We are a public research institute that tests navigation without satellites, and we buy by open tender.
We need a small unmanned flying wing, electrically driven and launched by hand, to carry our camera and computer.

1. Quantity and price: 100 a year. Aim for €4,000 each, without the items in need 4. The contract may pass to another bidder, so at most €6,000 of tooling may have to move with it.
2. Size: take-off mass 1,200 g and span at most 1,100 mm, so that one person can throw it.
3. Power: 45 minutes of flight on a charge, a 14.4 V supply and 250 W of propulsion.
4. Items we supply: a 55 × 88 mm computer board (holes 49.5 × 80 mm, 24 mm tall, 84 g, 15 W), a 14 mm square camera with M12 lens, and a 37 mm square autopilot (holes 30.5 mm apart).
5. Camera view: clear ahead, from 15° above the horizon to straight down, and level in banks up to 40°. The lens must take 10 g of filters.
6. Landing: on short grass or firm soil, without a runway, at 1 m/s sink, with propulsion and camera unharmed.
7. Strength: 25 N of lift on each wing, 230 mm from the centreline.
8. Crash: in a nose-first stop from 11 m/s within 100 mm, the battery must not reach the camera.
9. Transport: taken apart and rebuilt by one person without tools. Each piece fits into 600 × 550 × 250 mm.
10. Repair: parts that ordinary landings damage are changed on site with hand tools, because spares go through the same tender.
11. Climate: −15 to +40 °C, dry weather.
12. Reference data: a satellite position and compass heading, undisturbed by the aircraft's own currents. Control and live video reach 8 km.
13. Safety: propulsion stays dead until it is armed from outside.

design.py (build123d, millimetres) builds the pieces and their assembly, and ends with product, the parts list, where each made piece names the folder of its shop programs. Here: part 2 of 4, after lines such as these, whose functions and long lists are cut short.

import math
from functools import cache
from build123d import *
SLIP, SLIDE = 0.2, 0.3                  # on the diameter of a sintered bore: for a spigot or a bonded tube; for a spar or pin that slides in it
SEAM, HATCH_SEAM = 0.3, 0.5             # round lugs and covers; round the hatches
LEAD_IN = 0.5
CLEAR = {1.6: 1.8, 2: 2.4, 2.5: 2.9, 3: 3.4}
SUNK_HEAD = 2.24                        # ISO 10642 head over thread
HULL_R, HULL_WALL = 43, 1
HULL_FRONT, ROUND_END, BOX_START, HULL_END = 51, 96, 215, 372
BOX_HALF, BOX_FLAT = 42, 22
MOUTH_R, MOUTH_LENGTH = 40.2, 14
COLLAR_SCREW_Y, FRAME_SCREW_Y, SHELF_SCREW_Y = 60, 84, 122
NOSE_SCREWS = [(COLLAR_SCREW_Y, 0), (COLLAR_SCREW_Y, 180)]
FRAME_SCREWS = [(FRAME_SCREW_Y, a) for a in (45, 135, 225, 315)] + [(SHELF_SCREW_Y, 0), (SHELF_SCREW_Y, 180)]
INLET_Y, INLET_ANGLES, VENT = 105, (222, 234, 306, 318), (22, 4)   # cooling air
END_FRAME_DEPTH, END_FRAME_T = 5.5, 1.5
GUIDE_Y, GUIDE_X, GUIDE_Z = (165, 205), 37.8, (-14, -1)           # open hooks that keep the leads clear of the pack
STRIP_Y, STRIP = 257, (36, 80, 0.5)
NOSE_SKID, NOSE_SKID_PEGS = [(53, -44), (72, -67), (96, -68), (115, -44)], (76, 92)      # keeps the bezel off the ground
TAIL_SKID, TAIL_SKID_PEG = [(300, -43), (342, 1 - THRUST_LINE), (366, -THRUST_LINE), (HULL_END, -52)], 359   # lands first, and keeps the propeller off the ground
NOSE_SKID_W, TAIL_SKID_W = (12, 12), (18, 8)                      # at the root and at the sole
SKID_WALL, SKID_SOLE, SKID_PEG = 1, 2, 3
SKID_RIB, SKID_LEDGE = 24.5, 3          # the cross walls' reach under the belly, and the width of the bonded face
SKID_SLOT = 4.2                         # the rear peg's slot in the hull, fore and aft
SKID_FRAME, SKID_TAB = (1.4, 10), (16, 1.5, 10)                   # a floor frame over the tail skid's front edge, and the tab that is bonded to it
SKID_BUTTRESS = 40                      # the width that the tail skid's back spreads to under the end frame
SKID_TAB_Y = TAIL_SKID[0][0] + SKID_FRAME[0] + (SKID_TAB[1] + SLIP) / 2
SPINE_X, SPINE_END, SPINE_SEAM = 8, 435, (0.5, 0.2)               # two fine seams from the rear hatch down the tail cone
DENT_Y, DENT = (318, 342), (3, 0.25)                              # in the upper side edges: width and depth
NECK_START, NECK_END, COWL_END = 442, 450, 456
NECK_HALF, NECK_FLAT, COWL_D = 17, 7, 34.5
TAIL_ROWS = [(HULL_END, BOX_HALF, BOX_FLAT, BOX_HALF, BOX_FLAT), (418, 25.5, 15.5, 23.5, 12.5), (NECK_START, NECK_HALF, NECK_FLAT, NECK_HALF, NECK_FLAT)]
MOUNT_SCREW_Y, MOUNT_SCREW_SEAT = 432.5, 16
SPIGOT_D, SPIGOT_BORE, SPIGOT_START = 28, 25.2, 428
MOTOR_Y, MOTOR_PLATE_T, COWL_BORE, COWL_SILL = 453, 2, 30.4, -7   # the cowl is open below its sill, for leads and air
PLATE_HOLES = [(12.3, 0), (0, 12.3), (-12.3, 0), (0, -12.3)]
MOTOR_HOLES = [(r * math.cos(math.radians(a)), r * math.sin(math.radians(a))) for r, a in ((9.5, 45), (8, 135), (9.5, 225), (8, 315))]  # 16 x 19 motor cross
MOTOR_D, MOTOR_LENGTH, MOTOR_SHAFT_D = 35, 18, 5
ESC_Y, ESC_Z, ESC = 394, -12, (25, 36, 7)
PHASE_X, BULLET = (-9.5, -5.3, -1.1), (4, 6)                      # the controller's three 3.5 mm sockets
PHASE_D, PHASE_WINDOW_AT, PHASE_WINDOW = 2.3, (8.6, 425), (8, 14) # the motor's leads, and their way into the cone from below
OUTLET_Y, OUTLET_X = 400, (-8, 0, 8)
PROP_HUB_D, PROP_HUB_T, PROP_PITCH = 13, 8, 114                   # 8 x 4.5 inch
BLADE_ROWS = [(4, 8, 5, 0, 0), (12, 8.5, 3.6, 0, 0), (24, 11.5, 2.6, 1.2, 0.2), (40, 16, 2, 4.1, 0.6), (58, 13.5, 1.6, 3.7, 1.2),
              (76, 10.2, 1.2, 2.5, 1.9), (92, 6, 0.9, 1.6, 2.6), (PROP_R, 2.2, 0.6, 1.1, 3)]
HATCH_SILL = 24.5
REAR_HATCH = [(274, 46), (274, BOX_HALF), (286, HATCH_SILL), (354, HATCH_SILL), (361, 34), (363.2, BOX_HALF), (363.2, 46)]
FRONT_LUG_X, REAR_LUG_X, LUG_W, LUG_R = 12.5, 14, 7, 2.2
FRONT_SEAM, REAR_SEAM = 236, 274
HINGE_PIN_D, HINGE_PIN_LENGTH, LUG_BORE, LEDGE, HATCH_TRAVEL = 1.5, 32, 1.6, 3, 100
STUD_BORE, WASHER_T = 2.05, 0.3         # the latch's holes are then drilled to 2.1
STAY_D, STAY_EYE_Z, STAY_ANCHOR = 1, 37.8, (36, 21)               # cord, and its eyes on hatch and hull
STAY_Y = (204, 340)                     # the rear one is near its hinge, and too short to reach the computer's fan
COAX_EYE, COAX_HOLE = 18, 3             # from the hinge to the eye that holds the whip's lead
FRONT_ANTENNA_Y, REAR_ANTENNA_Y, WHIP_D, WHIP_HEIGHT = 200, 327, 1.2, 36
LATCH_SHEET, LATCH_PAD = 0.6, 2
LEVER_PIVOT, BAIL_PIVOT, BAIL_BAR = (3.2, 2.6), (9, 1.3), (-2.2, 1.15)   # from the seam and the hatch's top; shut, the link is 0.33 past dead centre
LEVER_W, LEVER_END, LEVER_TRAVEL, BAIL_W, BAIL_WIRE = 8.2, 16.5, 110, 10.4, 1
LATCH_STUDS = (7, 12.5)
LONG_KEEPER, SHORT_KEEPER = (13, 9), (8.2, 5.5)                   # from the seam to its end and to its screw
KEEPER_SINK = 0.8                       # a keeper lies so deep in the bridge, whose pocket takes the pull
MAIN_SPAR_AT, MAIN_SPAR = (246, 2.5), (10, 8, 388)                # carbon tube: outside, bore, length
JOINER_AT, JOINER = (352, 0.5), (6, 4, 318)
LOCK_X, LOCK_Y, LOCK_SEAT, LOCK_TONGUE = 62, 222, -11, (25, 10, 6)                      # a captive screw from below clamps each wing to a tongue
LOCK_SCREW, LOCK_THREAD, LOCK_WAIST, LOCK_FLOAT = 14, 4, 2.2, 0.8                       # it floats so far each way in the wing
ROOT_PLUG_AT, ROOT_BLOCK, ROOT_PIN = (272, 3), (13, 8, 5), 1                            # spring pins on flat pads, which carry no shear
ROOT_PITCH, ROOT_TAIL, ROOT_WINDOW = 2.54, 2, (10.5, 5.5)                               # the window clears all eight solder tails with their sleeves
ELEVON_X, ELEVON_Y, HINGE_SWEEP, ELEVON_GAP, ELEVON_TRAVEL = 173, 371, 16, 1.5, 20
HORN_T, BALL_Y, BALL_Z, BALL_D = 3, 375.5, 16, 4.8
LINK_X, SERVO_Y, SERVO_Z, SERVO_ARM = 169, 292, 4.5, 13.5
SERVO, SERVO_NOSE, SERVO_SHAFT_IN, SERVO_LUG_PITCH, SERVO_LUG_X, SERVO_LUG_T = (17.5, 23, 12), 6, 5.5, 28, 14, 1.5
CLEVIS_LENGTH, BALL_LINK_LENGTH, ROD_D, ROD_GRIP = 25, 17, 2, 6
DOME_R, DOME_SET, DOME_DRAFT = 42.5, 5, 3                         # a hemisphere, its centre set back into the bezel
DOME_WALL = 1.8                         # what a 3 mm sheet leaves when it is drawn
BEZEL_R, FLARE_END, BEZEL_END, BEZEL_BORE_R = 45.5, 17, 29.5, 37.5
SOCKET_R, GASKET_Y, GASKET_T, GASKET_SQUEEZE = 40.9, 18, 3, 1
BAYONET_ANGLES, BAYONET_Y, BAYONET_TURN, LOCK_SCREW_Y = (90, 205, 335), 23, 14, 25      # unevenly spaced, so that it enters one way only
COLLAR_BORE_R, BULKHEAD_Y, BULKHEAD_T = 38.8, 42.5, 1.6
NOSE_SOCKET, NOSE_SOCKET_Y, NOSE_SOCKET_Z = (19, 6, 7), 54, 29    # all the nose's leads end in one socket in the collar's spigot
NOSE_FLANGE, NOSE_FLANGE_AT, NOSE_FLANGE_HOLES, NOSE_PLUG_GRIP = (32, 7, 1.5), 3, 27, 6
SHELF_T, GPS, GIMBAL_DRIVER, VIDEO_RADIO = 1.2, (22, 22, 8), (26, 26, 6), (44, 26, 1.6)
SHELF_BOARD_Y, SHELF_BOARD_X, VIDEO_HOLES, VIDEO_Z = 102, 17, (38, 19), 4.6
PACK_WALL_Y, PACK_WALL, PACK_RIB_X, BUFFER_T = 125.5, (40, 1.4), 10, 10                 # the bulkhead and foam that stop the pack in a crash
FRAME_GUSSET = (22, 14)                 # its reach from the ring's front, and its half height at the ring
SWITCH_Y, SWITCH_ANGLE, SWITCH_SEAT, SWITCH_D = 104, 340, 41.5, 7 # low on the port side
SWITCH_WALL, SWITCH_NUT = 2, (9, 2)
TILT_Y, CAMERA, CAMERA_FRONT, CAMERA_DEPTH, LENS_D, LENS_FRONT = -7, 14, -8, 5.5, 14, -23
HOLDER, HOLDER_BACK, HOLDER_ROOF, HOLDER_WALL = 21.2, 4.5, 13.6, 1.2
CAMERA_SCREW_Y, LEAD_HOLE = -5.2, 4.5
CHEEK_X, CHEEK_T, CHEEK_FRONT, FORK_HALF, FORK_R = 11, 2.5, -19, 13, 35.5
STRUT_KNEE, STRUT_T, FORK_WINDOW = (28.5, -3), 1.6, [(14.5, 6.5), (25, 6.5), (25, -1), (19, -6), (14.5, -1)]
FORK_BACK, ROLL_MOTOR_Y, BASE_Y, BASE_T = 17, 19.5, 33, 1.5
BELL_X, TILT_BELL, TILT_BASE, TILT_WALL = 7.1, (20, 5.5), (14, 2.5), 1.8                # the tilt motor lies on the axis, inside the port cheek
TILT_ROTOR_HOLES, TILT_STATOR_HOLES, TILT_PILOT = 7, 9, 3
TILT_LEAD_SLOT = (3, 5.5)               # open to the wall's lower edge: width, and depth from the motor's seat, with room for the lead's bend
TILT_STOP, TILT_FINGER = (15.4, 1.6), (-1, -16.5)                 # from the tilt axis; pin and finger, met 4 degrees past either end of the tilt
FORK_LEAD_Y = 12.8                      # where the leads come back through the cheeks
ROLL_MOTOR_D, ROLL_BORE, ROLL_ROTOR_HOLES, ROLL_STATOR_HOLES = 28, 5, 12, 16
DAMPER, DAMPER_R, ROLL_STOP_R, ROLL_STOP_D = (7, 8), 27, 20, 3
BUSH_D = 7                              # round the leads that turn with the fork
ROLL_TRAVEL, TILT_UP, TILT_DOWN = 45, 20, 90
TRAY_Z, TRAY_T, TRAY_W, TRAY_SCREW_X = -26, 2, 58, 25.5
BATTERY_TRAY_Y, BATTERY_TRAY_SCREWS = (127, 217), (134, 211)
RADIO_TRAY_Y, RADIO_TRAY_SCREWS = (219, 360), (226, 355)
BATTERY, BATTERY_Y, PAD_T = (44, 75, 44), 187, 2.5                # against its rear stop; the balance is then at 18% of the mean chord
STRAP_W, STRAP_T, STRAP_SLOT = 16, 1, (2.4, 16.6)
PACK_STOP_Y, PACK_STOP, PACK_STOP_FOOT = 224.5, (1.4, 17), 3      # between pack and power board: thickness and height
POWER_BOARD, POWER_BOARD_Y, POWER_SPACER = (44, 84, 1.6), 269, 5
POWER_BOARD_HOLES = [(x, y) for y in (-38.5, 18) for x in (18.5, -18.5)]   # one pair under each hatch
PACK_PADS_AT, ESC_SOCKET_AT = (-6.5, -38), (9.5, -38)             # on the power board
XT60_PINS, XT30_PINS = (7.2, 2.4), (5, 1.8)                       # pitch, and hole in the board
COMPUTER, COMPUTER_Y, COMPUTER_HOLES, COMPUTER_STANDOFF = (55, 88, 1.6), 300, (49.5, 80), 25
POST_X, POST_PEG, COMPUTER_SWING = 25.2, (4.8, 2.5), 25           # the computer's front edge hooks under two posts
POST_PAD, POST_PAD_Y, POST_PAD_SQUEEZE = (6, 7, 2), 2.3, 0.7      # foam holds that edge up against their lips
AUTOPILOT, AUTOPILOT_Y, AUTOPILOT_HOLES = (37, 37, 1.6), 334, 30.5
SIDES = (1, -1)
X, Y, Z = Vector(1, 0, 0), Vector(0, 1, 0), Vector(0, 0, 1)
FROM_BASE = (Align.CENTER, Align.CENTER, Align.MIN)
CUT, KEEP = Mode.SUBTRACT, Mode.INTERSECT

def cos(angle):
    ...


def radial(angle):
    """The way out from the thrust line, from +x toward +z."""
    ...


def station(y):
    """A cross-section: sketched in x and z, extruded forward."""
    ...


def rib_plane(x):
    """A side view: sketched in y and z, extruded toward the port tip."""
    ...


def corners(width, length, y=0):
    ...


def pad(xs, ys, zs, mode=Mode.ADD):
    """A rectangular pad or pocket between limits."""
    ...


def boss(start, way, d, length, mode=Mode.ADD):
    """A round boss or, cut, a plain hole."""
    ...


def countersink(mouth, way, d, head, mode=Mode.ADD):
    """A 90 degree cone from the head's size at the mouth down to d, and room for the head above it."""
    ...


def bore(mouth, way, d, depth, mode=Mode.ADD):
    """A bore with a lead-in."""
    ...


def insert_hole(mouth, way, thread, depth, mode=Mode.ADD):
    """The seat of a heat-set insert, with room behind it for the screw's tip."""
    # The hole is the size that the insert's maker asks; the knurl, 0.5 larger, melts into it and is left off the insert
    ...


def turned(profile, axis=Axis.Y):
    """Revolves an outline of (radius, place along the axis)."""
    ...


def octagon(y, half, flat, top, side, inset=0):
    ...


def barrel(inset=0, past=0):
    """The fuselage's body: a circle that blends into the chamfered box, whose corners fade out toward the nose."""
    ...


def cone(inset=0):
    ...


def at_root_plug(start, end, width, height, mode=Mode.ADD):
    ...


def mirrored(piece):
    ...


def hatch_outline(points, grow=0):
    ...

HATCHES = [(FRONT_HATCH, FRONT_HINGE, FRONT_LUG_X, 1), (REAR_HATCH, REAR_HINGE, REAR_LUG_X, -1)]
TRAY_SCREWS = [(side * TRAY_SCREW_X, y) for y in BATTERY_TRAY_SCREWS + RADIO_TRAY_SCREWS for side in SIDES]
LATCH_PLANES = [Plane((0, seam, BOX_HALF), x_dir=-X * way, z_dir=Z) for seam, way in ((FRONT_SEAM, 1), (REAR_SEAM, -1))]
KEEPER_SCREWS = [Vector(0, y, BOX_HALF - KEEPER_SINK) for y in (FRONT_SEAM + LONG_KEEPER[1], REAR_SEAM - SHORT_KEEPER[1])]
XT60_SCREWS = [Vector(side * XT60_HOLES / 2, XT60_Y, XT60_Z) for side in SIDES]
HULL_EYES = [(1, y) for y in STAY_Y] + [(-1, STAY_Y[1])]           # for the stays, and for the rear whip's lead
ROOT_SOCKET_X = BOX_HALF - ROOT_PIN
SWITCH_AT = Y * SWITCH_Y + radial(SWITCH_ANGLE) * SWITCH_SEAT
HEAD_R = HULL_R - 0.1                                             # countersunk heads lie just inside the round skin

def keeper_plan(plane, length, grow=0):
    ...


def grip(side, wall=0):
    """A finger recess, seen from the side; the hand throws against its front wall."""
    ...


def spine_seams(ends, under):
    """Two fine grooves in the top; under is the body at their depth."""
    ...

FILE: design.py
def make_fuselage():
    switch, skid_front = Plane(SWITCH_AT, x_dir=Y, z_dir=-radial(SWITCH_ANGLE)), TAIL_SKID[0][0]
    with BuildPart() as ledges:
        for points, *_ in HATCHES:
            extrude(hatch_outline(points, LEDGE - 1), 50, both=True)
        add(barrel(2.2, 2), mode=CUT)
    with BuildPart() as frames:
        for (y, z), (d, *_) in ((MAIN_SPAR_AT, MAIN_SPAR), (JOINER_AT, JOINER)):
            pad((-50, 50), (y - 0.7, y + 0.7), (-50, HATCH_SILL - 4 if y > REAR_SEAM else 50))
        pad((-50, 50), (BATTERY_TRAY_SCREWS[0] - 0.7, BATTERY_TRAY_SCREWS[0] + 0.7), (-50, HATCH_SILL - 4))
        pad((-0.6, 0.6), (NOSE_SKID_PEGS[1] + 4, skid_front), (-50, 0))     # keel from skid to skid
        add(barrel(3.5, 3), mode=CUT)
        pad((-50, 50), (skid_front, skid_front + SKID_FRAME[0]), (-50, SKID_FRAME[1] - BOX_HALF))
    with BuildPart() as fittings:
        boss((0, HULL_FRONT - 2, 0), Y, 100, MOUTH_LENGTH + 2)
        for y, angle in FRAME_SCREWS:
            boss(Y * y + radial(angle) * 38, radial(angle), 10, 8)
        boss((0, 0, 0), Y, 2 * MOUTH_R, SHELF_SCREW_Y + 10, CUT)
        boss(SWITCH_AT - radial(SWITCH_ANGLE) * SWITCH_WALL, radial(SWITCH_ANGLE), SWITCH_D + 8.5, 8)
        with Locations(switch):                                   # trap for the switch's nut, open toward the nose
            with Locations((1, 0)):
                Box(11, SWITCH_NUT[0] + 2.4, SWITCH_WALL + SWITCH_NUT[1] + 1.2, align=FROM_BASE)
            with Locations((0, 0, SWITCH_WALL)):
                Box(SWITCH_NUT[0] / cos(30) + SLIP, SWITCH_NUT[0] + SLIP, SWITCH_NUT[1] + SLIP, align=FROM_BASE, mode=CUT)
        for side, y in HULL_EYES:
            pad((side * (STAY_ANCHOR[0] - 3), side * 46), (y - 1.5, y + 1.5), (STAY_ANCHOR[1] - 4, HATCH_SILL + 1.5))
        with BuildSketch(station(HULL_END + 2)):
            Rectangle(100, 100)
            add(station(0).to_local_coords(Face(octagon(0, *TAIL_ROWS[0][1:], END_FRAME_DEPTH))), mode=CUT)
        extrude(amount=END_FRAME_T + 2)
        for _, (y, z), lug_x, way in HATCHES:
            reach = lug_x + LUG_W / 2 + 1.5
            pad((-reach, reach), (y - way * (LUG_R + 1.8), y + way * 8), (z - LUG_R - SEAM - HULL_WALL, 50))
        pad((-5, 5), (FRONT_SEAM + 1, REAR_SEAM - 1), (BOX_HALF - LATCH_PAD, 50))
        for place in KEEPER_SCREWS:
            boss(place, -Z, 6.5, 4.2)
        pad([place.X for place in XT60_SCREWS], (FRONT_SEAM, MAIN_SPAR_AT[0]), (BOX_HALF - LATCH_PAD, 50))
        for x, y, z in XT60_SCREWS:                               # two posts for the pack's socket, braced to the spar's frame
            pad((x - 3.5, x + 3.5), (y, y + 5), (z - 3.5, 50))
            with BuildSketch(rib_plane(x)):
                Polygon((y + 4, z - 3.5), (y + 5, z - 3.5), (MAIN_SPAR_AT[0], BOX_HALF - 3.5), (MAIN_SPAR_AT[0], 50), (y + 4, 50), align=None)
            extrude(amount=0.8, both=True)
        for x, y in TRAY_SCREWS:
            boss((x, y, TRAY_Z), -Z, 6.5, 20)
        for side in SIDES:
            for (y, z), (d, *_) in ((MAIN_SPAR_AT, MAIN_SPAR), (JOINER_AT, JOINER)):
                boss((side * 34, y, z), X * side, d + 3.4, 12)
            pad((side * (BOX_HALF - 2.2), side * 46), (LOCK_Y - LOCK_TONGUE[1] / 2 - 1, MAIN_SPAR_AT[0]), (-6, 6))   # doubler behind the lock's tongue
            extrude(grip(side, HULL_WALL), side * 14)
            for y in GUIDE_Y:
                pad((side * (GUIDE_X - 4), side * 46), (y - 3, y + 3), (GUIDE_Z[0] - 1.6, GUIDE_Z[0]))
                pad((side * (GUIDE_X - 4), side * (GUIDE_X - 2.4)), (y - 3, y + 3), GUIDE_Z)
            at_root_plug(side * (ROOT_SOCKET_X - ROOT_BLOCK[2] - 1.2), side * 46, *(size + 2.2 for size in ROOT_BLOCK[:2]))
    with BuildPart() as tongue:
        pad((BOX_HALF - HULL_WALL, BOX_HALF + LOCK_TONGUE[0]), (LOCK_Y - LOCK_TONGUE[1] / 2, LOCK_Y + LOCK_TONGUE[1] / 2), (-LOCK_TONGUE[2] / 2, LOCK_TONGUE[2] / 2))
        chamfer(tongue.edges().group_by(Axis.X)[-1], 1)
        insert_hole((LOCK_X, LOCK_Y, LOCK_TONGUE[2] / 2), -Z, 3, LOCK_TONGUE[2], CUT)     # set from above, so that the screw draws it into its seat
        countersink((LOCK_X, LOCK_Y, -LOCK_TONGUE[2] / 2), Z, CLEAR[3], CLEAR[3] + 2 * LOCK_FLOAT, CUT)
    with BuildPart() as room:
        add(barrel(HULL_WALL, 1))
        for inside in (ledges, frames, fittings):
            add(inside.part, mode=CUT)
    with BuildPart() as fuselage:
        add(barrel())
        add(room.part, mode=CUT)
        add([tongue.part, mirrored(tongue.part)])
        add(spine_seams((REAR_HATCH[-1][0] - 1, HULL_END), barrel(SPINE_SEAM[1], 1)), mode=CUT)
        for plane, (length, _) in zip(LATCH_PLANES, (LONG_KEEPER, SHORT_KEEPER)):
            extrude(keeper_plan(plane, length, SLIP / 2), -KEEPER_SINK, mode=CUT)
        for points, (y, z), lug_x, way in HATCHES:
            with BuildPart(mode=CUT):
                extrude(hatch_outline(points), 50, both=True)
                add(barrel(HULL_WALL + 0.1, 1), mode=CUT)
            extrude(hatch_outline(points, -LEDGE), 50, both=True, mode=CUT)
            for side in SIDES:
                pad((side * (lug_x - LUG_W / 2 - SEAM), side * (lug_x + LUG_W / 2 + SEAM)), (y - way * (LUG_R + 0.7), y + way * 14), (z - LUG_R - SEAM, 50), CUT)
            boss((-50, y, z), X, HINGE_PIN_D + SLIDE, 100, CUT)     # right through, to drive the pin in and out
        with BuildPart(mode=CUT):                                 # holes
            countersink((0, HULL_FRONT, 0), Y, 2 * MOUTH_R, 2 * (MOUTH_R + LEAD_IN))
            for y, angle in NOSE_SCREWS + FRAME_SCREWS:
                boss(Y * y + radial(angle) * HEAD_R, -radial(angle), CLEAR[2.5], 5)
                countersink(Y * y + radial(angle) * HEAD_R, -radial(angle), CLEAR[2.5], SUNK_HEAD * 2.5)
            boss(SWITCH_AT, -radial(SWITCH_ANGLE), SWITCH_D + SLIP, 6)
            boss(SWITCH_AT, radial(SWITCH_ANGLE), SWITCH_D + 6.5, 5)
            for angle in INLET_ANGLES:
                with BuildSketch(Plane(Y * INLET_Y + radial(angle) * 38, x_dir=Y, z_dir=radial(angle))):
                    SlotOverall(*VENT)
                extrude(amount=10)
            for side in SIDES:
                for (y, z), (d, *_) in ((MAIN_SPAR_AT, MAIN_SPAR), (JOINER_AT, JOINER)):
                    bore((side * BOX_HALF, y, z), -X * side, d + SLIDE, 10)
                at_root_plug(side * (ROOT_SOCKET_X - ROOT_BLOCK[2]), side * 46, *(size + SLIP for size in ROOT_BLOCK[:2]))
                at_root_plug(side * 30, side * 46, *ROOT_WINDOW)
                extrude(grip(side), side * 14)
                for y in DENT_Y:
                    out, r = radial(90 - side * 67.5), DENT[0] ** 2 / (8 * DENT[1])
                    with Locations(Vector(side * BOX_HALF, y, BOX_FLAT) + out * (r - DENT[1])):
                        Sphere(r, rotation=(90, 0, 90 * side))
            with BuildSketch(Plane.XY.offset(-HULL_R - 1)):           # the front opening places each skid, and a slot lines it up
                with Locations((0, NOSE_SKID_PEGS[0])):
                    Circle((SKID_PEG + SLIP) / 2)
                with Locations((0, SKID_TAB_Y)):
                    Rectangle(SKID_TAB[0] + SLIP, SKID_TAB[1] + SLIP)
                with Locations((0, NOSE_SKID_PEGS[1]), (0, TAIL_SKID_PEG)):
                    SlotOverall(SKID_SLOT, SKID_PEG + SLIP, rotation=90)
            extrude(amount=4)
            with BuildSketch(Plane.XY.offset(-BOX_HALF)):             # leads the tab in
                with Locations((0, SKID_TAB_Y)):
                    Rectangle(*(size + SLIP + 2 * LEAD_IN for size in SKID_TAB[:2]))
            extrude(amount=LEAD_IN, taper=45)
            for place in XT60_SCREWS:
                insert_hole(place, Y, 3, 5)
            for x, y in TRAY_SCREWS:
                insert_hole((x, y, TRAY_Z), -Z, 2, 4.2)
            for seam, way in ((FRONT_SEAM, 1), (REAR_SEAM, -1)):     # the ledges give way to the latches' pads
                pad((-5.5, 5.5), (seam - way * LEDGE / 2, seam - way * 10), (BOX_HALF - 6, 50))
            for place in KEEPER_SCREWS:
                insert_hole(place, -Z, 2, 5)
            for side, y in HULL_EYES:
                boss((side * STAY_ANCHOR[0], y - 2, STAY_ANCHOR[1]), Y, STAY_D + 0.6 if side > 0 else COAX_HOLE, 4)
    return fuselage.part


def hatch(points, hinge, lug_x, way, seam, antenna_y, stay_y):
    """A piece of the fuselage's skin with two ribbed hinge lugs, a pad under its latch, eyes for its stay and its whip's lead, and a boss for the whip."""
    y, z = hinge
    with BuildPart() as lid:
        extrude(hatch_outline(points, -HATCH_SEAM), 50, both=True)
        add(barrel(HULL_WALL, 1), mode=CUT)
        pad((-5, 5), (seam - way * (LEDGE + 1), seam - way * LEVER_END), (BOX_HALF - LATCH_PAD, 50))
        boss((0, antenna_y, BOX_HALF - 6), Z, 6.6, 10)
        for side in SIDES:
            pad((side * (lug_x - LUG_W / 2), side * (lug_x + LUG_W / 2)), (y, y + way * 11), (z - LUG_R + 0.4, z + LUG_R))
            with BuildSketch(rib_plane(side * lug_x)):            # a rib carries each lug's load along the skin
                run = [(y + way * 8, 50), (y + way * 8, z - LUG_R + 0.4), (y + way * 16, z - LUG_R - 1.2), (seam - way * 6, BOX_HALF - 2), (seam - way * 6, 50)]
                Polygon(*run[::way], align=None)
            extrude(amount=0.8, both=True)
        pad((-lug_x, lug_x), (y + way * 9.5, y + way * 11), (z - LUG_R + 0.4, 50))
        eye = Vector(lug_x - 1.5, stay_y, STAY_EYE_Z)
        boss(eye, X, 5.4, 3)
        pad((eye.X, eye.X + 3), (eye.Y - 2.7, eye.Y + 2.7), (eye.Z, 50))
        boss(eye, X, STAY_D + 0.6, 3, CUT)
        eye = Vector(0, y + way * COAX_EYE - 1, STAY_EYE_Z)
        boss(eye, Y, 5, 2)
        pad((-2.5, 2.5), (eye.Y, eye.Y + 2), (eye.Z, 50))
        boss(eye, Y, COAX_HOLE, 2, CUT)
        add(barrel(), mode=KEEP)
        for side in SIDES:
            boss((side * (lug_x - LUG_W / 2), y, z), X * side, 2 * LUG_R, LUG_W)
            boss((side * lug_x, y, z), Z, 1.6, 5, CUT)            # a drop of glue here locks the pin
        boss((-30, y, z), X, LUG_BORE, 60, CUT)
        for stud in LATCH_STUDS:
            boss((0, seam - way * stud, BOX_HALF + 1), -Z, STUD_BORE, 5, CUT)
        boss((0, antenna_y, BOX_HALF - 1.5), -Z, 4 + SLIP, 6, CUT)
        boss((0, antenna_y, BOX_HALF - 2), Z, WHIP_D + SEAM, 6, CUT)
    return lid.part


def make_front_hatch():
    return hatch(*HATCHES[0], FRONT_SEAM, FRONT_ANTENNA_Y, STAY_Y[0])


def make_rear_hatch():
    return hatch(*HATCHES[1], REAR_SEAM, REAR_ANTENNA_Y, STAY_Y[1])


def make_tail_cone():
    outline = lambda y, inset: Face(octagon(y, *TAIL_ROWS[0][1:], inset))
    with BuildPart() as room:
        add(cone(HULL_WALL))
        pad((-50, 50), (HULL_END - 1, HULL_END + 1.2), (-50, 50), CUT)
        pad((-50, 50), (NECK_START - 4, NECK_START + 1), (-50, 50), CUT)
        boss((0, SPIGOT_START, 0), Y, SPIGOT_D + 2.4, 20, CUT)
        boss((0, MOUNT_SCREW_Y, -30), Z, 9, 60, CUT)
        pad((-50, 50), (HULL_END, ESC_Y + ESC[1] / 2), (ESC_Z - 1, ESC_Z), CUT)   # shelf for the speed controller
    with BuildPart() as tail:
        add(cone())
        add(room.part, mode=CUT)
        extrude(outline(HULL_END, END_FRAME_DEPTH + SLIP), 3, dir=-Y)             # lip that locates it in the fuselage
        extrude(outline(HULL_END + 1.5, END_FRAME_DEPTH + SLIP + 1), 6, dir=-Y, mode=CUT)
        bore((0, NECK_START, 0), -Y, SPIGOT_D + SLIP, NECK_START - SPIGOT_START + 2, CUT)
        for side in SIDES:
            boss((0, MOUNT_SCREW_Y, 0), Z * side, CLEAR[3], 30, CUT)
            boss((0, MOUNT_SCREW_Y, side * MOUNT_SCREW_SEAT), Z * side, 6.6, 10, CUT)
        with BuildSketch(Plane.XY.offset(ESC_Z - 5)):
            with Locations([(x, OUTLET_Y) for x in OUTLET_X]):
                SlotOverall(VENT[0] + 8, VENT[1] + 1, rotation=90)
            with Locations(PHASE_WINDOW_AT):
                RectangleRounded(*PHASE_WINDOW, 1.2)
        extrude(amount=-30, mode=CUT)
        add(spine_seams((HULL_END, SPINE_END), cone(SPINE_SEAM[1])), mode=CUT)
    return tail.part

def make_motor_mount():
    """Open right through, so that the fuselage's cooling air leaves over the motor's windings."""
    spigot_r, seat = (SPIGOT_D - SLIP) / 2, MOTOR_Y - MOTOR_PLATE_T
    with BuildPart() as mount:
        extrude(Face(octagon(*TAIL_ROWS[-1])), NECK_END - NECK_START, dir=Y)
        turned([(0, SPIGOT_START), (spigot_r - LEAD_IN, SPIGOT_START), (spigot_r, SPIGOT_START + LEAD_IN), (spigot_r, NECK_END), (COWL_D / 2 - 0.6, NECK_END),
                (COWL_D / 2 - 0.6, NECK_END + 3), (COWL_D / 2, NECK_END + 4), (COWL_D / 2, COWL_END), (0, COWL_END)])
        boss((0, SPIGOT_START, 0), Y, SPIGOT_BORE, COWL_END - SPIGOT_START, CUT)
        boss((0, NECK_START + 2, 0), Y, COWL_BORE, COWL_END - NECK_START, CUT)
        pad((-COWL_D, COWL_D), (seat, COWL_END), (-COWL_D, COWL_SILL), CUT)
        for side in SIDES:
            pad((-3.6, 3.6), (SPIGOT_START + LEAD_IN, MOUNT_SCREW_Y + 4), (side * 8.8, side * 13))
            insert_hole((0, MOUNT_SCREW_Y, side * (spigot_r - 0.2)), -Z * side, 3, 6, CUT)
        for x, z in PLATE_HOLES:
            boss((x, seat, z), -Y, 6.4, seat - NECK_START - 1)
            insert_hole((x, seat, z), -Y, 2, 4.2, CUT)
    return mount.part


def make_motor_plate():
    """An open frame between motor and mount. It bears on the motor and on four brass inserts, so that no screw clamps nylon."""
    with BuildPart() as plate:
        with BuildSketch():
            Polygon(*PLATE_HOLES, align=None)
            offset(amount=2.6)
            with Locations(MOTOR_HOLES):
                Circle(3.3)
            RectangleRounded(9.4, 9.4, 1.5, rotation=45, mode=CUT)
            with Locations(MOTOR_HOLES):
                Circle(3.2 / 2, mode=CUT)
            with Locations(PLATE_HOLES):
                Circle(2.2 / 2, mode=CUT)
        extrude(amount=MOTOR_PLATE_T)
    return plate.part


def skid_section(outline, widths, inset=0):
    """A skid seen from behind: its flanks run straight from the belly to the sole."""
    root, sole = (width / 2 - inset for width in widths)
    flank = [(sole, outline[2][1]), (root, -BOX_HALF), (root, 0)]
    with BuildSketch(station(HULL_END)) as section:
        Polygon(*flank, *[(-x, z) for x, z in flank[::-1]], align=None)
    return section.sketch


def skid(outline, widths, pegs):
    """A hollow, ramped runner, bonded under the hull on pegs."""
    (front, shoulder), rear, rib_foot = outline[0], outline[-1][0], -BOX_HALF - SKID_RIB
    with BuildSketch(rib_plane(0)) as side:
        Polygon((front, -35), *outline, (rear, -35), align=None)
        fillet(side.vertices().sort_by(Axis.Y)[:2], 6)
    with BuildSketch(rib_plane(0)) as pockets:
        with Locations((0, SKID_SOLE - SKID_WALL)):               # the wall thickens toward the sole, which wears
            add(side.sketch_local)
        offset(amount=-SKID_WALL)
        with Locations([(y, rib_foot) for y in pegs]):            # cross walls; the pockets between them are open toward the hull
            Rectangle(SKID_WALL, 2 * SKID_RIB, align=(Align.CENTER, Align.MIN), mode=CUT)
    with BuildPart() as room:
        extrude(pockets.sketch, widths[0], both=True)
        extrude(skid_section(outline, widths, SKID_WALL), HULL_END, dir=-Y, mode=KEEP)
        with BuildSketch(Plane.XY.offset(shoulder)):              # a ledge round the pockets' mouth takes the glue, a toughened epoxy
            with Locations((0, (front + rear) / 2)):
                Rectangle(widths[0], rear - front)
                Rectangle(widths[0] - 2 * SKID_LEDGE, rear - front - 2 * SKID_LEDGE, mode=CUT)
        extrude(amount=-shoulder, mode=CUT)
    with BuildPart() as runner:
        extrude(side.sketch, widths[0], both=True)
        extrude(skid_section(outline, widths), HULL_END, dir=-Y, mode=KEEP)
        add(room.part, mode=CUT)
        add(barrel(), mode=CUT)
        for y in pegs:
            boss((0, y, rib_foot), Z, SKID_PEG, SKID_RIB + HULL_WALL)
    return runner.part


def make_nose_skid():
    return skid(NOSE_SKID, NOSE_SKID_W, NOSE_SKID_PEGS)


def make_tail_skid():
    """The ground's drag pulls its front off the belly and presses its back on: a tab goes through the skin to a frame, and a buttress stands under the end frame."""
    (width, thick, height), shoulder = SKID_TAB, TAIL_SKID[0][1]
    with BuildPart() as runner:
        add(skid(TAIL_SKID, TAIL_SKID_W, [TAIL_SKID_PEG]))
        with BuildSketch(rib_plane(0)):                           # the tab grows out of the ramp
            front, back, top = SKID_TAB_Y - thick / 2, SKID_TAB_Y + thick / 2, height - BOX_HALF
            Polygon((front, top), (front, shoulder), (back, shoulder - 2 * thick), (back, top), align=None)
        extrude(amount=width / 2, both=True)
        chamfer(runner.edges().group_by(Axis.Z)[-1], LEAD_IN)
        with BuildSketch(station(HULL_END)):
            flank = [(width / 2, TAIL_SKID[-1][1]), (SKID_BUTTRESS / 2, shoulder), (SKID_BUTTRESS / 2, -BOX_HALF)]
            Polygon(*flank, *[(-x, z) for x, z in flank[::-1]], align=None)
        extrude(amount=END_FRAME_T)
    return runner.part


def make_belly_strip():
    with BuildPart() as strip:
        with BuildSketch():
            RectangleRounded(*STRIP[:2], 10)
        extrude(amount=STRIP[2])
    return strip.part


# ---------------------------------------------------------------- nose

def dome_profile(r):
    """Half the section of a solid dome of that radius, with a drafted rim; z points forward."""
    with BuildSketch(Plane.XZ) as half:
        with BuildLine():
            arc = CenterArc((0, -DOME_SET), r, DOME_DRAFT, 90 - DOME_DRAFT)
            Polyline(arc @ 1, (0, -DOME_SET), (r / cos(DOME_DRAFT), -DOME_SET), arc @ 0)
        make_face()
    return half.sketch


def make_dome():
    with BuildPart() as dome:
        revolve(dome_profile(DOME_R), Axis.Z)
        revolve(dome_profile(DOME_R - DOME_WALL), Axis.Z, mode=CUT)
    return dome.part


def bayonet_arc(y, length, r, middle, arc, mode):
    """A piece of a ring on the bayonet's socket."""
    with BuildSketch(Plane((0, 0, 0), x_dir=radial(middle + arc / 2), z_dir=radial(middle + arc / 2).cross(Y))) as section:
        with Locations((SOCKET_R - 1, y)):
            Rectangle(r - SOCKET_R + 1, length, align=Align.MIN)
    revolve(section.sketch, Axis.Y, arc, mode=mode)


def make_bezel():
    end = BEZEL_END - SEAM                                        # short of the collar's shoulder, so that the lugs turn in and set the gasket's squeeze
    seat_r, seat_y, lock = DOME_R + 0.55, DOME_SET + 0.15, Vector(0, LOCK_SCREW_Y, -HULL_R)   # the seat leaves a line of glue round the dome's rim
    with BuildPart() as bezel:
        turned([(seat_r, 0), (BEZEL_R, 0), (HULL_R + 0.5, FLARE_END), (HULL_R, end), (SOCKET_R + LEAD_IN, end), (SOCKET_R, end - LEAD_IN),
                (SOCKET_R, GASKET_Y), (BEZEL_BORE_R, GASKET_Y), (BEZEL_BORE_R, GASKET_Y - 1.2), (HULL_R - 0.6, GASKET_Y - 1.2), (HULL_R + 0.6, seat_y + 1.2),
                (BEZEL_BORE_R, seat_y + 1.2), (BEZEL_BORE_R, seat_y), (seat_r, seat_y)])
        fillet(bezel.edges().filter_by(GeomType.CIRCLE).sort_by(SortBy.RADIUS)[-1], 1.2)
        for angle in BAYONET_ANGLES:
            bayonet_arc(BAYONET_Y - 2 * SEAM, 2.5 + 2 * SEAM, SOCKET_R + 1.1, angle - BAYONET_TURN / 2, BAYONET_TURN + 9, CUT)
            bayonet_arc(BAYONET_Y, BEZEL_END, SOCKET_R + 1.1, angle - BAYONET_TURN, 10, CUT)
        boss(lock, Z, CLEAR[2.5], 4, CUT)
        countersink(lock, Z, CLEAR[2.5], SUNK_HEAD * 2.5, CUT)
    return bezel.part


def make_dome_gasket():
    with BuildPart() as gasket:
        with BuildSketch():
            Circle(SOCKET_R - 0.3)
            Circle(BEZEL_BORE_R, mode=CUT)
        extrude(amount=GASKET_T)
    return gasket.part


NOSE_SOCKET_SCREWS = [Vector(side * NOSE_FLANGE_HOLES / 2, NOSE_SOCKET_Y + NOSE_FLANGE_AT, NOSE_SOCKET_Z) for side in SIDES]


def make_collar():
    front_r, rear_r, wall = SOCKET_R - SLIP, MOUTH_R - SLIP, 1.1
    front, end = GASKET_Y + GASKET_T - GASKET_SQUEEZE, HULL_FRONT + MOUTH_LENGTH
    with BuildPart() as collar:
        turned([(COLLAR_BORE_R, front), (front_r - LEAD_IN, front), (front_r, front + LEAD_IN), (front_r, BEZEL_END), (HULL_R, BEZEL_END), (HULL_R, HULL_FRONT),
                (rear_r, HULL_FRONT), (rear_r, end - 0.3), (rear_r - 0.3, end), (COLLAR_BORE_R, end), (COLLAR_BORE_R, HULL_FRONT - wall),
                (HULL_R - wall, HULL_FRONT - wall), (HULL_R - wall, BEZEL_END + wall), (COLLAR_BORE_R, BEZEL_END + wall)])
        with BuildSketch(station(BULKHEAD_Y + BULKHEAD_T)):       # bulkhead that the gimbal hangs on
            Circle(HULL_R - wall / 2)
            Circle(13, mode=CUT)
            with PolarLocations(27, 4):
                Ellipse(10, 13, mode=CUT)
            with PolarLocations(DAMPER_R, 4, 45):
                Circle(CLEAR[3] / 2, mode=CUT)
        extrude(amount=BULKHEAD_T)
        with BuildPart():                                         # two posts for the nose's socket
            for x, y, z in NOSE_SOCKET_SCREWS:
                boss((x, y, z), -Y, 6.5, 5)
                pad((x - 2, x + 2), (y - 5, y), (z, HULL_R))
                insert_hole((x, y, z), -Y, 2, 5, CUT)
            boss((0, 0, 0), Y, COLLAR_BORE_R + rear_r, end, KEEP)
        for angle in BAYONET_ANGLES:
            bayonet_arc(BAYONET_Y, 2.5, SOCKET_R + 0.9, angle, 8, Mode.ADD)
        for y, angle, r in [(*screw, rear_r) for screw in NOSE_SCREWS] + [(LOCK_SCREW_Y, 270, front_r)]:   # blind, so that no water passes the gasket
            boss(Y * y + radial(angle) * (r - 0.5), -radial(angle), 7, 4.9)
            insert_hole(Y * y + radial(angle) * (r - 0.1), -radial(angle), 2.5, 4.3, CUT)
    return collar.part


VIDEO_SCREWS = [Vector(side * VIDEO_HOLES[0] / 2, SHELF_BOARD_Y + side * VIDEO_HOLES[1] / 2, VIDEO_Z) for side in SIDES]


def make_nose_frame():
    """A ring and shelf behind the collar, for the gimbal driver and video radio; it ends in the bulkhead ahead of the pack."""
    r, front, (wall, wall_t) = MOUTH_R - SLIP, FRAME_SCREW_Y - 4, PACK_WALL
    with BuildPart() as frame:
        reach, spread = FRAME_GUSSET
        with BuildSketch(station(front + reach)):
            Circle(r)
            Circle(r - 1.2, mode=CUT)
        extrude(amount=reach)
        with BuildSketch(rib_plane(0)):                           # of the ring's rear part only two gussets stay, which spread the side flanges' load
            for side in SIDES:
                Polygon(*[(front + y, side * z) for y, z in ((8, HULL_R), (8, spread), (reach, 3.5), (reach + 1, 3.5), (reach + 1, HULL_R))][::side], align=None)
        extrude(amount=HULL_R, both=True, mode=CUT)
        with BuildSketch(Plane.XY.offset(-SHELF_T / 2)):
            with Locations((0, front)):
                Rectangle(2 * r - 1, PACK_WALL_Y - front, align=(Align.CENTER, Align.MIN))
            with Locations((-2.5, SHELF_BOARD_Y - 2)):            # cooling air rises to the video radio
                SlotOverall(22, 10, rotation=90, mode=CUT)
        extrude(amount=SHELF_T)
        with BuildSketch(station(PACK_WALL_Y)):
            RectangleRounded(wall, wall, 9)
        extrude(amount=-wall_t)
        for side in SIDES:
            with BuildSketch(rib_plane(side * PACK_RIB_X)):
                knee = PACK_WALL_Y - 9
                Polygon((front, 0), (knee, 0), (PACK_WALL_Y, 1 - wall / 2), (PACK_WALL_Y, wall / 2 - 1), (knee, VIDEO_Z - 1), (front, VIDEO_Z - 1), align=None)
            extrude(amount=SHELF_T / 2, both=True)
            pad((side * (r - 1.7), side * (r - 0.3)), (front, PACK_WALL_Y), (-4, 4))   # flanges carry the bulkhead's load to the side screws and the ring
        pad((0.3 - r, r - 0.3), (PACK_WALL_Y, PACK_WALL_Y + wall_t), (-4, 4))
        for place in VIDEO_SCREWS:
            boss(place, -Z, 6.5, VIDEO_Z + SHELF_T / 2)
            insert_hole(place, -Z, 2, 4.2, CUT)
        for y, angle in FRAME_SCREWS:
            boss(Y * y + radial(angle) * (r - 0.1), -radial(angle), 7, 4.6)
            insert_hole(Y * y + radial(angle) * (r - 0.1), -radial(angle), 2.5, 5.5, CUT)
        boss((0, 0, 0), Y, 2 * r, HULL_END, KEEP)
    return frame.part


def make_pack_buffer():
    with BuildPart() as buffer:
        with BuildSketch():
            RectangleRounded(PACK_WALL[0], PACK_WALL[0], 9)
        extrude(amount=BUFFER_T)
    return buffer.part


def make_pack_block():
    """Stiff foam that fills the balancing room, so that the pack cannot gather speed before it meets the buffer."""
    with BuildPart() as block:
        with BuildSketch():
            RectangleRounded(PACK_WALL[0], PACK_WALL[0], 9)
        extrude(amount=BATTERY_Y - BATTERY[1] / 2 - PACK_WALL_Y - PACK_WALL[1] - BUFFER_T)
    return block.part


# ---------------------------------------------------------------- gimbal

TILT_SEAT_X = BELL_X + TILT_BELL[1] + TILT_BASE[1]
HOLDER_SCREW_X = BELL_X - 1.6


def make_camera_holder():
    """Screwed straight to the tilt motor's bell; its origin is on the tilt axis."""
    half, pocket, camera_back = HOLDER / 2, CAMERA / 2 + SLIP / 2, CAMERA_FRONT + CAMERA_DEPTH
    with BuildPart() as holder:
        pad((-half, BELL_X), (CAMERA_FRONT, HOLDER_BACK), (-pocket - HOLDER_WALL, half))
        pad((-half, BELL_X), (CAMERA_FRONT, HOLDER_ROOF), (half - HOLDER_WALL, half))     # the roof's end and the finger meet the fork's stop pin
        pad((-half, -pocket), (TILT_FINGER[0] - 3.5, TILT_FINGER[0]), (TILT_FINGER[1], 0))
        pad((-CAMERA / 2, BELL_X), (CAMERA_FRONT, camera_back), (-pocket, pocket), CUT)
        pad((1 - pocket, HOLDER_SCREW_X), (camera_back, HOLDER_BACK), (1 - pocket, pocket - 1), CUT)
        with BuildSketch(rib_plane(-half)):                       # the leads leave along the axis; the driver reaches the bell's screws
            SlotCenterToCenter(TILT_ROTOR_HOLES, LEAD_HOLE - 0.5, rotation=90)
        extrude(amount=half, mode=CUT)
        with BuildSketch(rib_plane(0)):
            Circle((TILT_PILOT + SLIP / 2) / 2)
            with GridLocations(0, TILT_ROTOR_HOLES, 1, 2):
                Circle(CLEAR[1.6] / 2)
        extrude(amount=half, mode=CUT)
        boss((-half, CAMERA_SCREW_Y, 0), X, CLEAR[1.6], half, CUT)
        boss((-half, CAMERA_SCREW_Y, 0), X, 3.5, half - CAMERA / 2 - 1.6, CUT)
    return holder.part


def make_fork():
    outer, (knee_x, knee_y) = CHEEK_X + CHEEK_T, STRUT_KNEE
    arm = [(CHEEK_X, CHEEK_FRONT), (outer, CHEEK_FRONT), (outer, CHEEK_FRONT + 1), STRUT_KNEE, (FORK_R, knee_y), (FORK_R, ROLL_MOTOR_Y), (CHEEK_X, ROLL_MOTOR_Y)]
    with BuildPart() as fork:
        for side in SIDES:
            plan = [(side * x, y) for x, y in arm]
            pocket = [(side * x, y) for x, y in ((outer, CHEEK_FRONT + 1 + 1.4 * STRUT_T), (knee_x - 0.4 * STRUT_T, knee_y + STRUT_T), (FORK_R, knee_y + STRUT_T),
                                                 (FORK_R, FORK_BACK), (outer, FORK_BACK))]
            with BuildSketch():
                Polygon(*plan[::side], align=None)
            extrude(amount=FORK_HALF, both=True)
            with BuildSketch():
                Polygon(*pocket[::side], align=None)
            extrude(amount=FORK_HALF - 1.2, both=True, mode=CUT)
            with BuildSketch() as window:
                Polygon(*[(side * x, y) for x, y in FORK_WINDOW][::-side], align=None)
                fillet(window.vertices(), 1)
            extrude(amount=FORK_HALF, both=True, mode=CUT)
        with BuildSketch(station(ROLL_MOTOR_Y)):
            Circle(ROLL_MOTOR_D / 2 + 1)
            SlotCenterPoint((0, -ROLL_STOP_R / 2), (0, -ROLL_STOP_R), 12)
            Circle(ROLL_BORE / 2, mode=CUT)
            with PolarLocations(ROLL_ROTOR_HOLES / 2, 4, 45):
                Circle(CLEAR[2] / 2, mode=CUT)
        extrude(amount=ROLL_MOTOR_Y - FORK_BACK)
        boss((0, ROLL_MOTOR_Y, -ROLL_STOP_R), Y, ROLL_STOP_D, BASE_Y + BASE_T + 1 - ROLL_MOTOR_Y)   # roll stop
        boss((0, ROLL_MOTOR_Y, -ROLL_STOP_R), Y, 2 * ROLL_STOP_D, BASE_Y - 1 - ROLL_MOTOR_Y)
        boss((-CHEEK_X, TILT_Y + TILT_STOP[0], TILT_STOP[1]), X, 3, 3.5)      # tilt stop
        bell, base = TILT_BELL[0] + 2 * SEAM, TILT_BASE[0] + SLIP
        with BuildPart():                                         # the port cheek is thickened round the tilt motor
            pad((outer, outer + 0.9), (TILT_Y - bell / 2, TILT_Y + bell / 2 + 1.5), (-FORK_HALF, FORK_HALF))
            with BuildSketch(rib_plane(outer)):
                with Locations((TILT_Y, -FORK_HALF)):
                    SlotCenterToCenter(2 * FORK_HALF, base + 2.4, rotation=90)
            extrude(amount=TILT_SEAT_X + TILT_WALL - outer)
            with BuildSketch():
                Polygon(*arm, align=None)
            extrude(amount=FORK_HALF, both=True, mode=KEEP)
        boss((0, -50, 0), Y, 2 * FORK_R - 0.2, 100, KEEP)
        with BuildPart(mode=CUT):
            for d, end in ((bell, BELL_X + TILT_BELL[1] + SEAM), (base, TILT_SEAT_X)):   # the motor comes up from below, and seats in the arch
                with BuildSketch(rib_plane(0)):
                    with Locations((TILT_Y, -FORK_HALF)):
                        SlotCenterToCenter(2 * FORK_HALF, d, rotation=90)
                extrude(amount=end)
            for side in SIDES:
                y = TILT_Y + side * TILT_STATOR_HOLES / 2
                boss((TILT_SEAT_X, y, 0), X, CLEAR[2], TILT_WALL)
                boss((TILT_SEAT_X + TILT_WALL, y, 0), X, 4.6, FORK_R)   # for the driver
                boss((side * CHEEK_X, FORK_LEAD_Y, 0), X * side, LEAD_HOLE, CHEEK_T)
            with BuildSketch(rib_plane(TILT_SEAT_X)):             # the motor's lead rises with it in this slot, between the screws
                with Locations((TILT_Y, -FORK_HALF)):
                    SlotCenterToCenter(2 * FORK_HALF + 1, TILT_LEAD_SLOT[0], rotation=90)
            extrude(amount=TILT_LEAD_SLOT[1])
            boss((-CHEEK_X, TILT_Y, 0), -X, LEAD_HOLE, CHEEK_T)   # the camera's leads lie on the axis, and only twist
    return fork.part


def make_gimbal_base():
    with BuildPart() as base:
        with BuildSketch():
            RectangleRounded(47, 49, 6)
            Circle(BUSH_D / 2, mode=CUT)
            with PolarLocations(ROLL_STATOR_HOLES / 2, 4):
                Circle(CLEAR[2] / 2, mode=CUT)
            with PolarLocations(DAMPER_R, 4, 45):
                Circle(3.2 / 2, mode=CUT)
            with BuildLine(mode=Mode.PRIVATE):                    # the roll stop runs in this slot
                path = CenterArc((0, 0), ROLL_STOP_R, 270 - ROLL_TRAVEL - 1, 2 * (ROLL_TRAVEL + 1))
            SlotArc(path, ROLL_STOP_D + 1, mode=CUT)
            with Locations((8, 8)):                               # the stator's lead
                Circle(2, mode=CUT)
            with Locations((0, 18.5)):
                SlotOverall(26, 6, mode=CUT)
            with Locations((-18.5, 2), (18.5, 2)):
                SlotOverall(20, 5, rotation=90, mode=CUT)
        extrude(amount=BASE_T)
    return base.part


# ---------------------------------------------------------------- trays and board

def tray_blank(ends):
    with Locations((0, sum(ends) / 2)):
        RectangleRounded(TRAY_W, ends[1] - ends[0], 3)


def make_battery_tray():
    with BuildPart() as tray:
        with BuildSketch():
            tray_blank(BATTERY_TRAY_Y)
            with Locations(TRAY_SCREWS[:4]):
                Circle(CLEAR[2] / 2, mode=CUT)
            with Locations([(side * (BATTERY[0] + STRAP_T) / 2, BATTERY_Y) for side in SIDES]):
                SlotOverall(*STRAP_SLOT[::-1], rotation=90, mode=CUT)
            with Locations((0, BATTERY_TRAY_Y[0] + 10), (0, BATTERY_TRAY_Y[1] - 8)):
                SlotOverall(32, 8, mode=CUT)
        extrude(amount=TRAY_T)
    return tray.part


POWER_SCREWS, COMPUTER_SCREWS = [(x, POWER_BOARD_Y + y) for x, y in POWER_BOARD_HOLES], corners(*COMPUTER_HOLES, COMPUTER_Y)[2:]
POSTS = [(side * POST_X, COMPUTER_Y - COMPUTER_HOLES[1] / 2) for side in SIDES]
AUTOPILOT_SCREWS = corners(AUTOPILOT_HOLES, AUTOPILOT_HOLES, AUTOPILOT_Y)


def make_electronics_tray():
    with BuildPart() as tray:
        with BuildSketch():
            tray_blank(RADIO_TRAY_Y)
            with Locations(TRAY_SCREWS[4:] + POWER_SCREWS + COMPUTER_SCREWS + POSTS):
                Circle(CLEAR[2] / 2, mode=CUT)
            with Locations([(x, y + POST_PEG[0]) for x, y in POSTS]):
                Circle((POST_PEG[1] + SEAM) / 2, mode=CUT)
            with Locations(AUTOPILOT_SCREWS):
                Circle(CLEAR[3] / 2, mode=CUT)
            with Locations((0, POWER_BOARD_Y - 19), (0, POWER_BOARD_Y + 21)):   # cooling air rises through these
                RectangleRounded(26, 32, 5, mode=CUT)
            with Locations((0, AUTOPILOT_Y)):
                RectangleRounded(20, 36, 5, mode=CUT)
        extrude(amount=TRAY_T)
    return tray.part


def make_computer_post():
    """The computer's front edge goes under the lip at a slant, and swings down onto a foam pad."""
    seat, edge = COMPUTER_STANDOFF - POST_PAD[2] + POST_PAD_SQUEEZE, (COMPUTER_HOLES[1] - COMPUTER[1]) / 2
    lip, back, end = COMPUTER_STANDOFF + COMPUTER[2], edge - 0.4, POST_PAD_Y + POST_PAD[1] / 2
    with BuildPart() as post:
        with BuildSketch(rib_plane(0)):
            Polygon((back - 1.6, 0), (1, 0), (1, seat - 5), (end, seat - 1), (end, seat), (back, seat), (back, lip), (edge + 2, lip),
                    (edge + 1.2, lip + 1.8), (back - 1.6, lip + 1.8), align=None)
        extrude(amount=POST_PAD[0] / 2 - 0.5, both=True)
        pad((-3.5, 3.5), (back - 1.6, POST_PEG[0] + 2), (0, 3.4))
        boss((0, 0, 0), Z, 5, 5)
        boss((0, POST_PEG[0], 0), -Z, POST_PEG[1], TRAY_T - 0.2)
        insert_hole((0, 0, 0), Z, 2, 4.2, CUT)
    return post.part


def make_post_pad():
    with BuildPart() as foam:
        with BuildSketch():
            RectangleRounded(*POST_PAD[:2], 1)
        extrude(amount=POST_PAD[2])
    return foam.part


def make_pack_stop():
    """Keeps the pack off the power board; the electronics tray's front screws hold it. z = 0 is the tray's top."""
    thick, height = PACK_STOP
    with BuildPart() as stop:
        with BuildSketch(station(PACK_STOP_Y)):
            Trapezoid(2 * TRAY_SCREW_X - 5, height, 70, align=(Align.CENTER, Align.MIN))
        extrude(amount=-thick)
        pad((-TRAY_SCREW_X, TRAY_SCREW_X), (PACK_STOP_Y - 3, PACK_STOP_Y + thick), (0, 1.4))
        for x, y in TRAY_SCREWS[4:6]:
            pad((x - 3.2, x + 3.2), (PACK_STOP_Y - 3, y + 5), (0, PACK_STOP_FOOT))
            boss((x, y, 0), Z, CLEAR[2], PACK_STOP_FOOT, CUT)
    return stop.part


def make_power_board():
    with BuildPart() as board:
        with BuildSketch():
            RectangleRounded(*POWER_BOARD[:2], 2)
            with Locations(POWER_BOARD_HOLES):
                Circle(2.2 / 2, mode=CUT)
            for place, (pitch, pin) in ((PACK_PADS_AT, XT60_PINS), (ESC_SOCKET_AT, XT30_PINS)):
                with Locations(place):
                    with GridLocations(pitch, 0, 2, 1):
                        Circle(pin / 2, mode=CUT)
        extrude(amount=POWER_BOARD[2])
    return board.part


ROD_SPAN = math.hypot(BALL_Y - SERVO_Y, BALL_Z - SERVO_Z - SERVO_ARM)
ROD_LENGTH = round(ROD_SPAN - CLEVIS_LENGTH - BALL_LINK_LENGTH + 2 * ROD_GRIP)
ROD_THREAD = ROD_GRIP + 2


def make_pushrod():
    with BuildPart() as rod:
        Cylinder(ROD_D / 2, ROD_LENGTH, align=FROM_BASE)
        chamfer(rod.edges().filter_by(GeomType.CIRCLE), 0.2)
    return rod.part


def make_hatch_pin():
    with BuildPart() as pin:
        Cylinder(HINGE_PIN_D / 2, HINGE_PIN_LENGTH, align=FROM_BASE)
        chamfer(pin.edges().filter_by(GeomType.CIRCLE), 0.2)
    return pin.part


# ---------------------------------------------------------------- bought units

MOTOR_LEADS = (14.5, 3.4)               # where the leads leave the base, below the axis and behind its face


def make_motor_stator():
    """2807 outrunner on an open, four-armed base; z runs aft from its mounting face."""
    holes = [(-x, y) for x, y in MOTOR_HOLES]
    with BuildPart() as stator:
        turned([(2.55, 0), (5, 0), (5, 6), (14, 6), (14, 13), (2.55, 13)], Axis.Z)
        with BuildSketch():
            for x, y in holes:
                SlotCenterPoint((x / 2, y / 2), (x, y), 5.6)
            Circle(2.55, mode=CUT)
        extrude(amount=4.5)
        pad((-1.6 * PHASE_D, 1.6 * PHASE_D), (-MOTOR_LEADS[0], -4), (MOTOR_LEADS[1] - 1.3, MOTOR_LEADS[1] + 1.3))   # the leads' sleeve
        with BuildSketch():
            with Locations(holes):
                Circle(3 / 2)
        extrude(amount=5, mode=CUT)
        with Locations((0, 0, 6)):
            with PolarLocations(11.5, 12):
                Box(6, 1.2, 7, align=FROM_BASE, mode=CUT)
    return stator.part


def make_motor_rotor():
    r, shaft = MOTOR_D / 2, MOTOR_SHAFT_D / 2
    with BuildPart() as rotor:
        turned([(0, 0.5), (shaft, 0.5), (shaft, 13.1), (5, 13.1), (5, 14), (14.3, 13.3), (14.3, 5.3), (r, 5.3), (r, 13.5), (r - 1.5, 14.6), (7, MOTOR_LENGTH - 0.8), (7, MOTOR_LENGTH),
                (shaft, MOTOR_LENGTH), (shaft, MOTOR_LENGTH + 15.5), (shaft - 0.5, MOTOR_LENGTH + 16), (0, MOTOR_LENGTH + 16)], Axis.Z)
        with Locations((0, 0, 13.2)):
            with PolarLocations(11, 6, 24):
                Cylinder(3, 6, align=FROM_BASE, mode=CUT)
        with Locations((0, 0, 14.5)):
            with PolarLocations(14.3, 3, 54):                     # screw heads on the bell
                Cylinder(1.3, 2, align=FROM_BASE)
    return rotor.part


def make_propeller():
    """Two blades along z, the shaft along y."""
    sections = []
    for r, chord, thick, across, aft in BLADE_ROWS:
        pitch = min(math.degrees(math.atan(PROP_PITCH / (2 * math.pi * r))), 38)
        sections.append(Pos(across, aft, r) * Rot(0, 0, -pitch) * Wire([Edge.make_ellipse(chord / 2, thick / 2)]))
    blade = Solid.make_loft(sections)
    with BuildPart() as propeller:
        boss((0, -PROP_HUB_T / 2, 0), Y, PROP_HUB_D, PROP_HUB_T)
        add([blade, blade.rotate(Axis.Y, 180)])
        boss((0, -PROP_HUB_T, 0), Y, MOTOR_SHAFT_D + 0.05, 2 * PROP_HUB_T, CUT)
    return propeller.part


def make_speed_controller():
    with BuildPart() as controller:
        Box(*ESC[:2], ESC[2] - 2.5, align=FROM_BASE)
        fillet(controller.edges().filter_by(Axis.Y), 1.5)
        with Locations((0, 2, ESC[2] - 2.5)):
            with GridLocations(3.2, 0, 7, 1):
                Box(1.2, ESC[1] - 10, 2.5, align=FROM_BASE)
        for x in PHASE_X:
            boss((x, 1 - ESC[1] / 2, 2.3), -Y, BULLET[0], BULLET[1] + 1)
    return controller.part


def make_servo_case():
    """Wing servo with flat lugs; its shaft is the x axis, and its arm turns in the plane x = 0."""
    length, width, thick = SERVO
    middle = width / 2 - SERVO_SHAFT_IN
    with BuildPart() as case:
        pad((SERVO_NOSE, SERVO_NOSE + length), (-SERVO_SHAFT_IN, width - SERVO_SHAFT_IN), (-thick / 2, thick / 2))
        fillet(case.edges().filter_by(Axis.X), 1)
        with BuildSketch(rib_plane(2.5)):
            Circle(SERVO_SHAFT_IN - 0.1)
            SlotCenterPoint((3, 0), (6, 0), 5.5)
        extrude(amount=SERVO_NOSE - 2.5)
        with BuildSketch(Plane.XY.offset(-SERVO_LUG_T / 2)):
            with Locations((SERVO_LUG_X, middle)):
                SlotCenterToCenter(SERVO_LUG_PITCH, 5.6, rotation=90)
                with GridLocations(0, SERVO_LUG_PITCH, 1, 2):
                    Circle(2.2 / 2, mode=CUT)
        extrude(amount=SERVO_LUG_T)
        pad((SERVO_NOSE + length - 2.4, SERVO_NOSE + length), (-SERVO_SHAFT_IN - 3, 0), (-2.5, 2.5))   # socket for its lead
        boss((0, 0, 0), X, 4.86, 8, CUT)
    return case.part


def make_servo_output():
    with BuildPart() as shaft:
        boss((0.2, 0, 0), X, 4.8, 7.75)                           # 25-tooth spline
        boss((0, 0, 0), X, 2, 5, CUT)
    return shaft.part

def make_servo_arm():
    with BuildPart() as arm:
        with BuildSketch(rib_plane(-0.8)):
            Circle(3.5)
            with Locations((0, SERVO_ARM)):
                Circle(2.2)
            Polygon((3.4, 0), (2.2, SERVO_ARM), (-2.2, SERVO_ARM), (-3.4, 0), align=None)
            with Locations((0, SERVO_ARM), (0, SERVO_ARM - 3.5)):
                Circle(1.65 / 2, mode=CUT)
        extrude(amount=1.6)
        boss((0, 0, 0), X, 7, 2.2)
        boss((0.2, 0, 0), X, 4.8, 3, CUT)
        boss((-1, 0, 0), X, 2.2, 3, CUT)
    return arm.part


def make_clevis():
    """Its pin is the x axis; the rod comes from +y."""
    with BuildPart() as clevis:
        with BuildSketch():
            Polygon((-2.9, -2), (-1.1, -2), (-1.1, 12), (0, 16), (1.1, 12), (1.1, -2), (2.1, -2), (2.1, 12), (1.2, 18), (-1.2, 18), (-2.1, 12), (-2.1, 3), (-2.9, 2), align=None)
        extrude(amount=2, both=True)
        with BuildSketch(rib_plane(0)):
            Circle(1.95)
            Polygon((0, -1.95), (18, -1.2), (18, 1.2), (0, 1.95), align=None)
        extrude(amount=3, both=True, mode=KEEP)
        boss((0, 17, 0), Y, 3.4, CLEVIS_LENGTH - 17)
        boss((0, CLEVIS_LENGTH, 0), -Y, ROD_D, ROD_GRIP + 1.2, CUT)
        boss((0, 0, 0), -X, 1.6, 3, CUT)
        boss((0, 0, 0), X, 1.7, 3, CUT)
    return clevis.part


def make_ball_link():
    with BuildPart() as link:
        boss((-1.3, 0, 0), X, 7.6, 2.6)
        turned([(0, -3), (1.3, -3), (2, -8), (2, -BALL_LINK_LENGTH), (0, -BALL_LINK_LENGTH)])
        Sphere(BALL_D / 2 + 0.02, mode=CUT)
        boss((0, -BALL_LINK_LENGTH, 0), Y, ROD_D, ROD_GRIP + 1.5, CUT)
    return link.part


BALL_STANDOFF, BALL_COLLAR = ELEVON_X + ELEVON_GAP - LINK_X, 2.6


def make_link_ball():
    with BuildPart() as ball:
        Sphere(BALL_D / 2)
        turned([(0, -BALL_COLLAR), (1.5, -BALL_COLLAR), (1.5, 2.8), (2.3, BALL_STANDOFF - 1), (2.3, BALL_STANDOFF), (0, BALL_STANDOFF)], Axis.Z)
        Cylinder(2.05 / 2, 20, mode=CUT)
    return ball.part


def make_latch_base():
    """Toggle latch: the hatch's edge is y = 0, its top z = 0, and the lever points to +y."""
    y, z = LEVER_PIVOT
    half = LEVER_W / 2 - LATCH_SHEET - 0.15
    with BuildPart() as base:
        pad((-half, half), (1, LEVER_END - 1.5), (0, LATCH_SHEET))
        with BuildSketch(rib_plane(0)):
            with Locations(LEVER_PIVOT):
                Circle(1.4)
                Rectangle(2.8, z, align=(Align.CENTER, Align.MAX))
        extrude(amount=half, both=True)
        pad((LATCH_SHEET - half, half - LATCH_SHEET), (0, 10), (LATCH_SHEET, 10), CUT)
        boss((-LEVER_W / 2, y, z), X, 1.2, LEVER_W)
        for stud in LATCH_STUDS:
            boss((0, stud, 0), -Z, 2, LATCH_PAD + 2.5)
    return base.part


def make_latch_lever():
    y, z = LEVER_PIVOT
    half, top = LEVER_W / 2, z + 1.6 + LATCH_SHEET
    with BuildPart() as lever:
        with BuildSketch(rib_plane(0)):
            with Locations(LEVER_PIVOT):
                Circle(1.6)
            Polygon((y, z - 1.6), (y + 3, 0.05), (BAIL_PIVOT[0] + 1.8, 0.05), (LEVER_END - half, top - LATCH_SHEET), (LEVER_END - half, top), (y, top), align=None)
        extrude(amount=half, both=True)
        pad((LATCH_SHEET - half, half - LATCH_SHEET), (0, LEVER_END), (-1, top - LATCH_SHEET), CUT)
        boss((0, LEVER_END - half, top), -Z, LEVER_W - 0.02, LATCH_SHEET)
        boss((-half, y, z), X, 1.26, LEVER_W, CUT)
        boss((-half, BAIL_PIVOT[0] + 0.14, BAIL_PIVOT[1]), X, BAIL_WIRE + 0.3, LEVER_W, CUT)   # shut, the bail is drawn against the near side of its eyes
    return lever.part


def make_latch_bail():
    half = BAIL_W / 2
    with BuildPart() as bail:
        with BuildLine() as path:
            FilletPolyline((2, *BAIL_PIVOT), (half, *BAIL_PIVOT), (half, *BAIL_BAR), (-half, *BAIL_BAR), (-half, *BAIL_PIVOT), (-2, *BAIL_PIVOT), radius=BAIL_WIRE)
        with BuildSketch(rib_plane(2)):
            with Locations(BAIL_PIVOT):
                Circle(BAIL_WIRE / 2)
        sweep(path=path.line)
    return bail.part
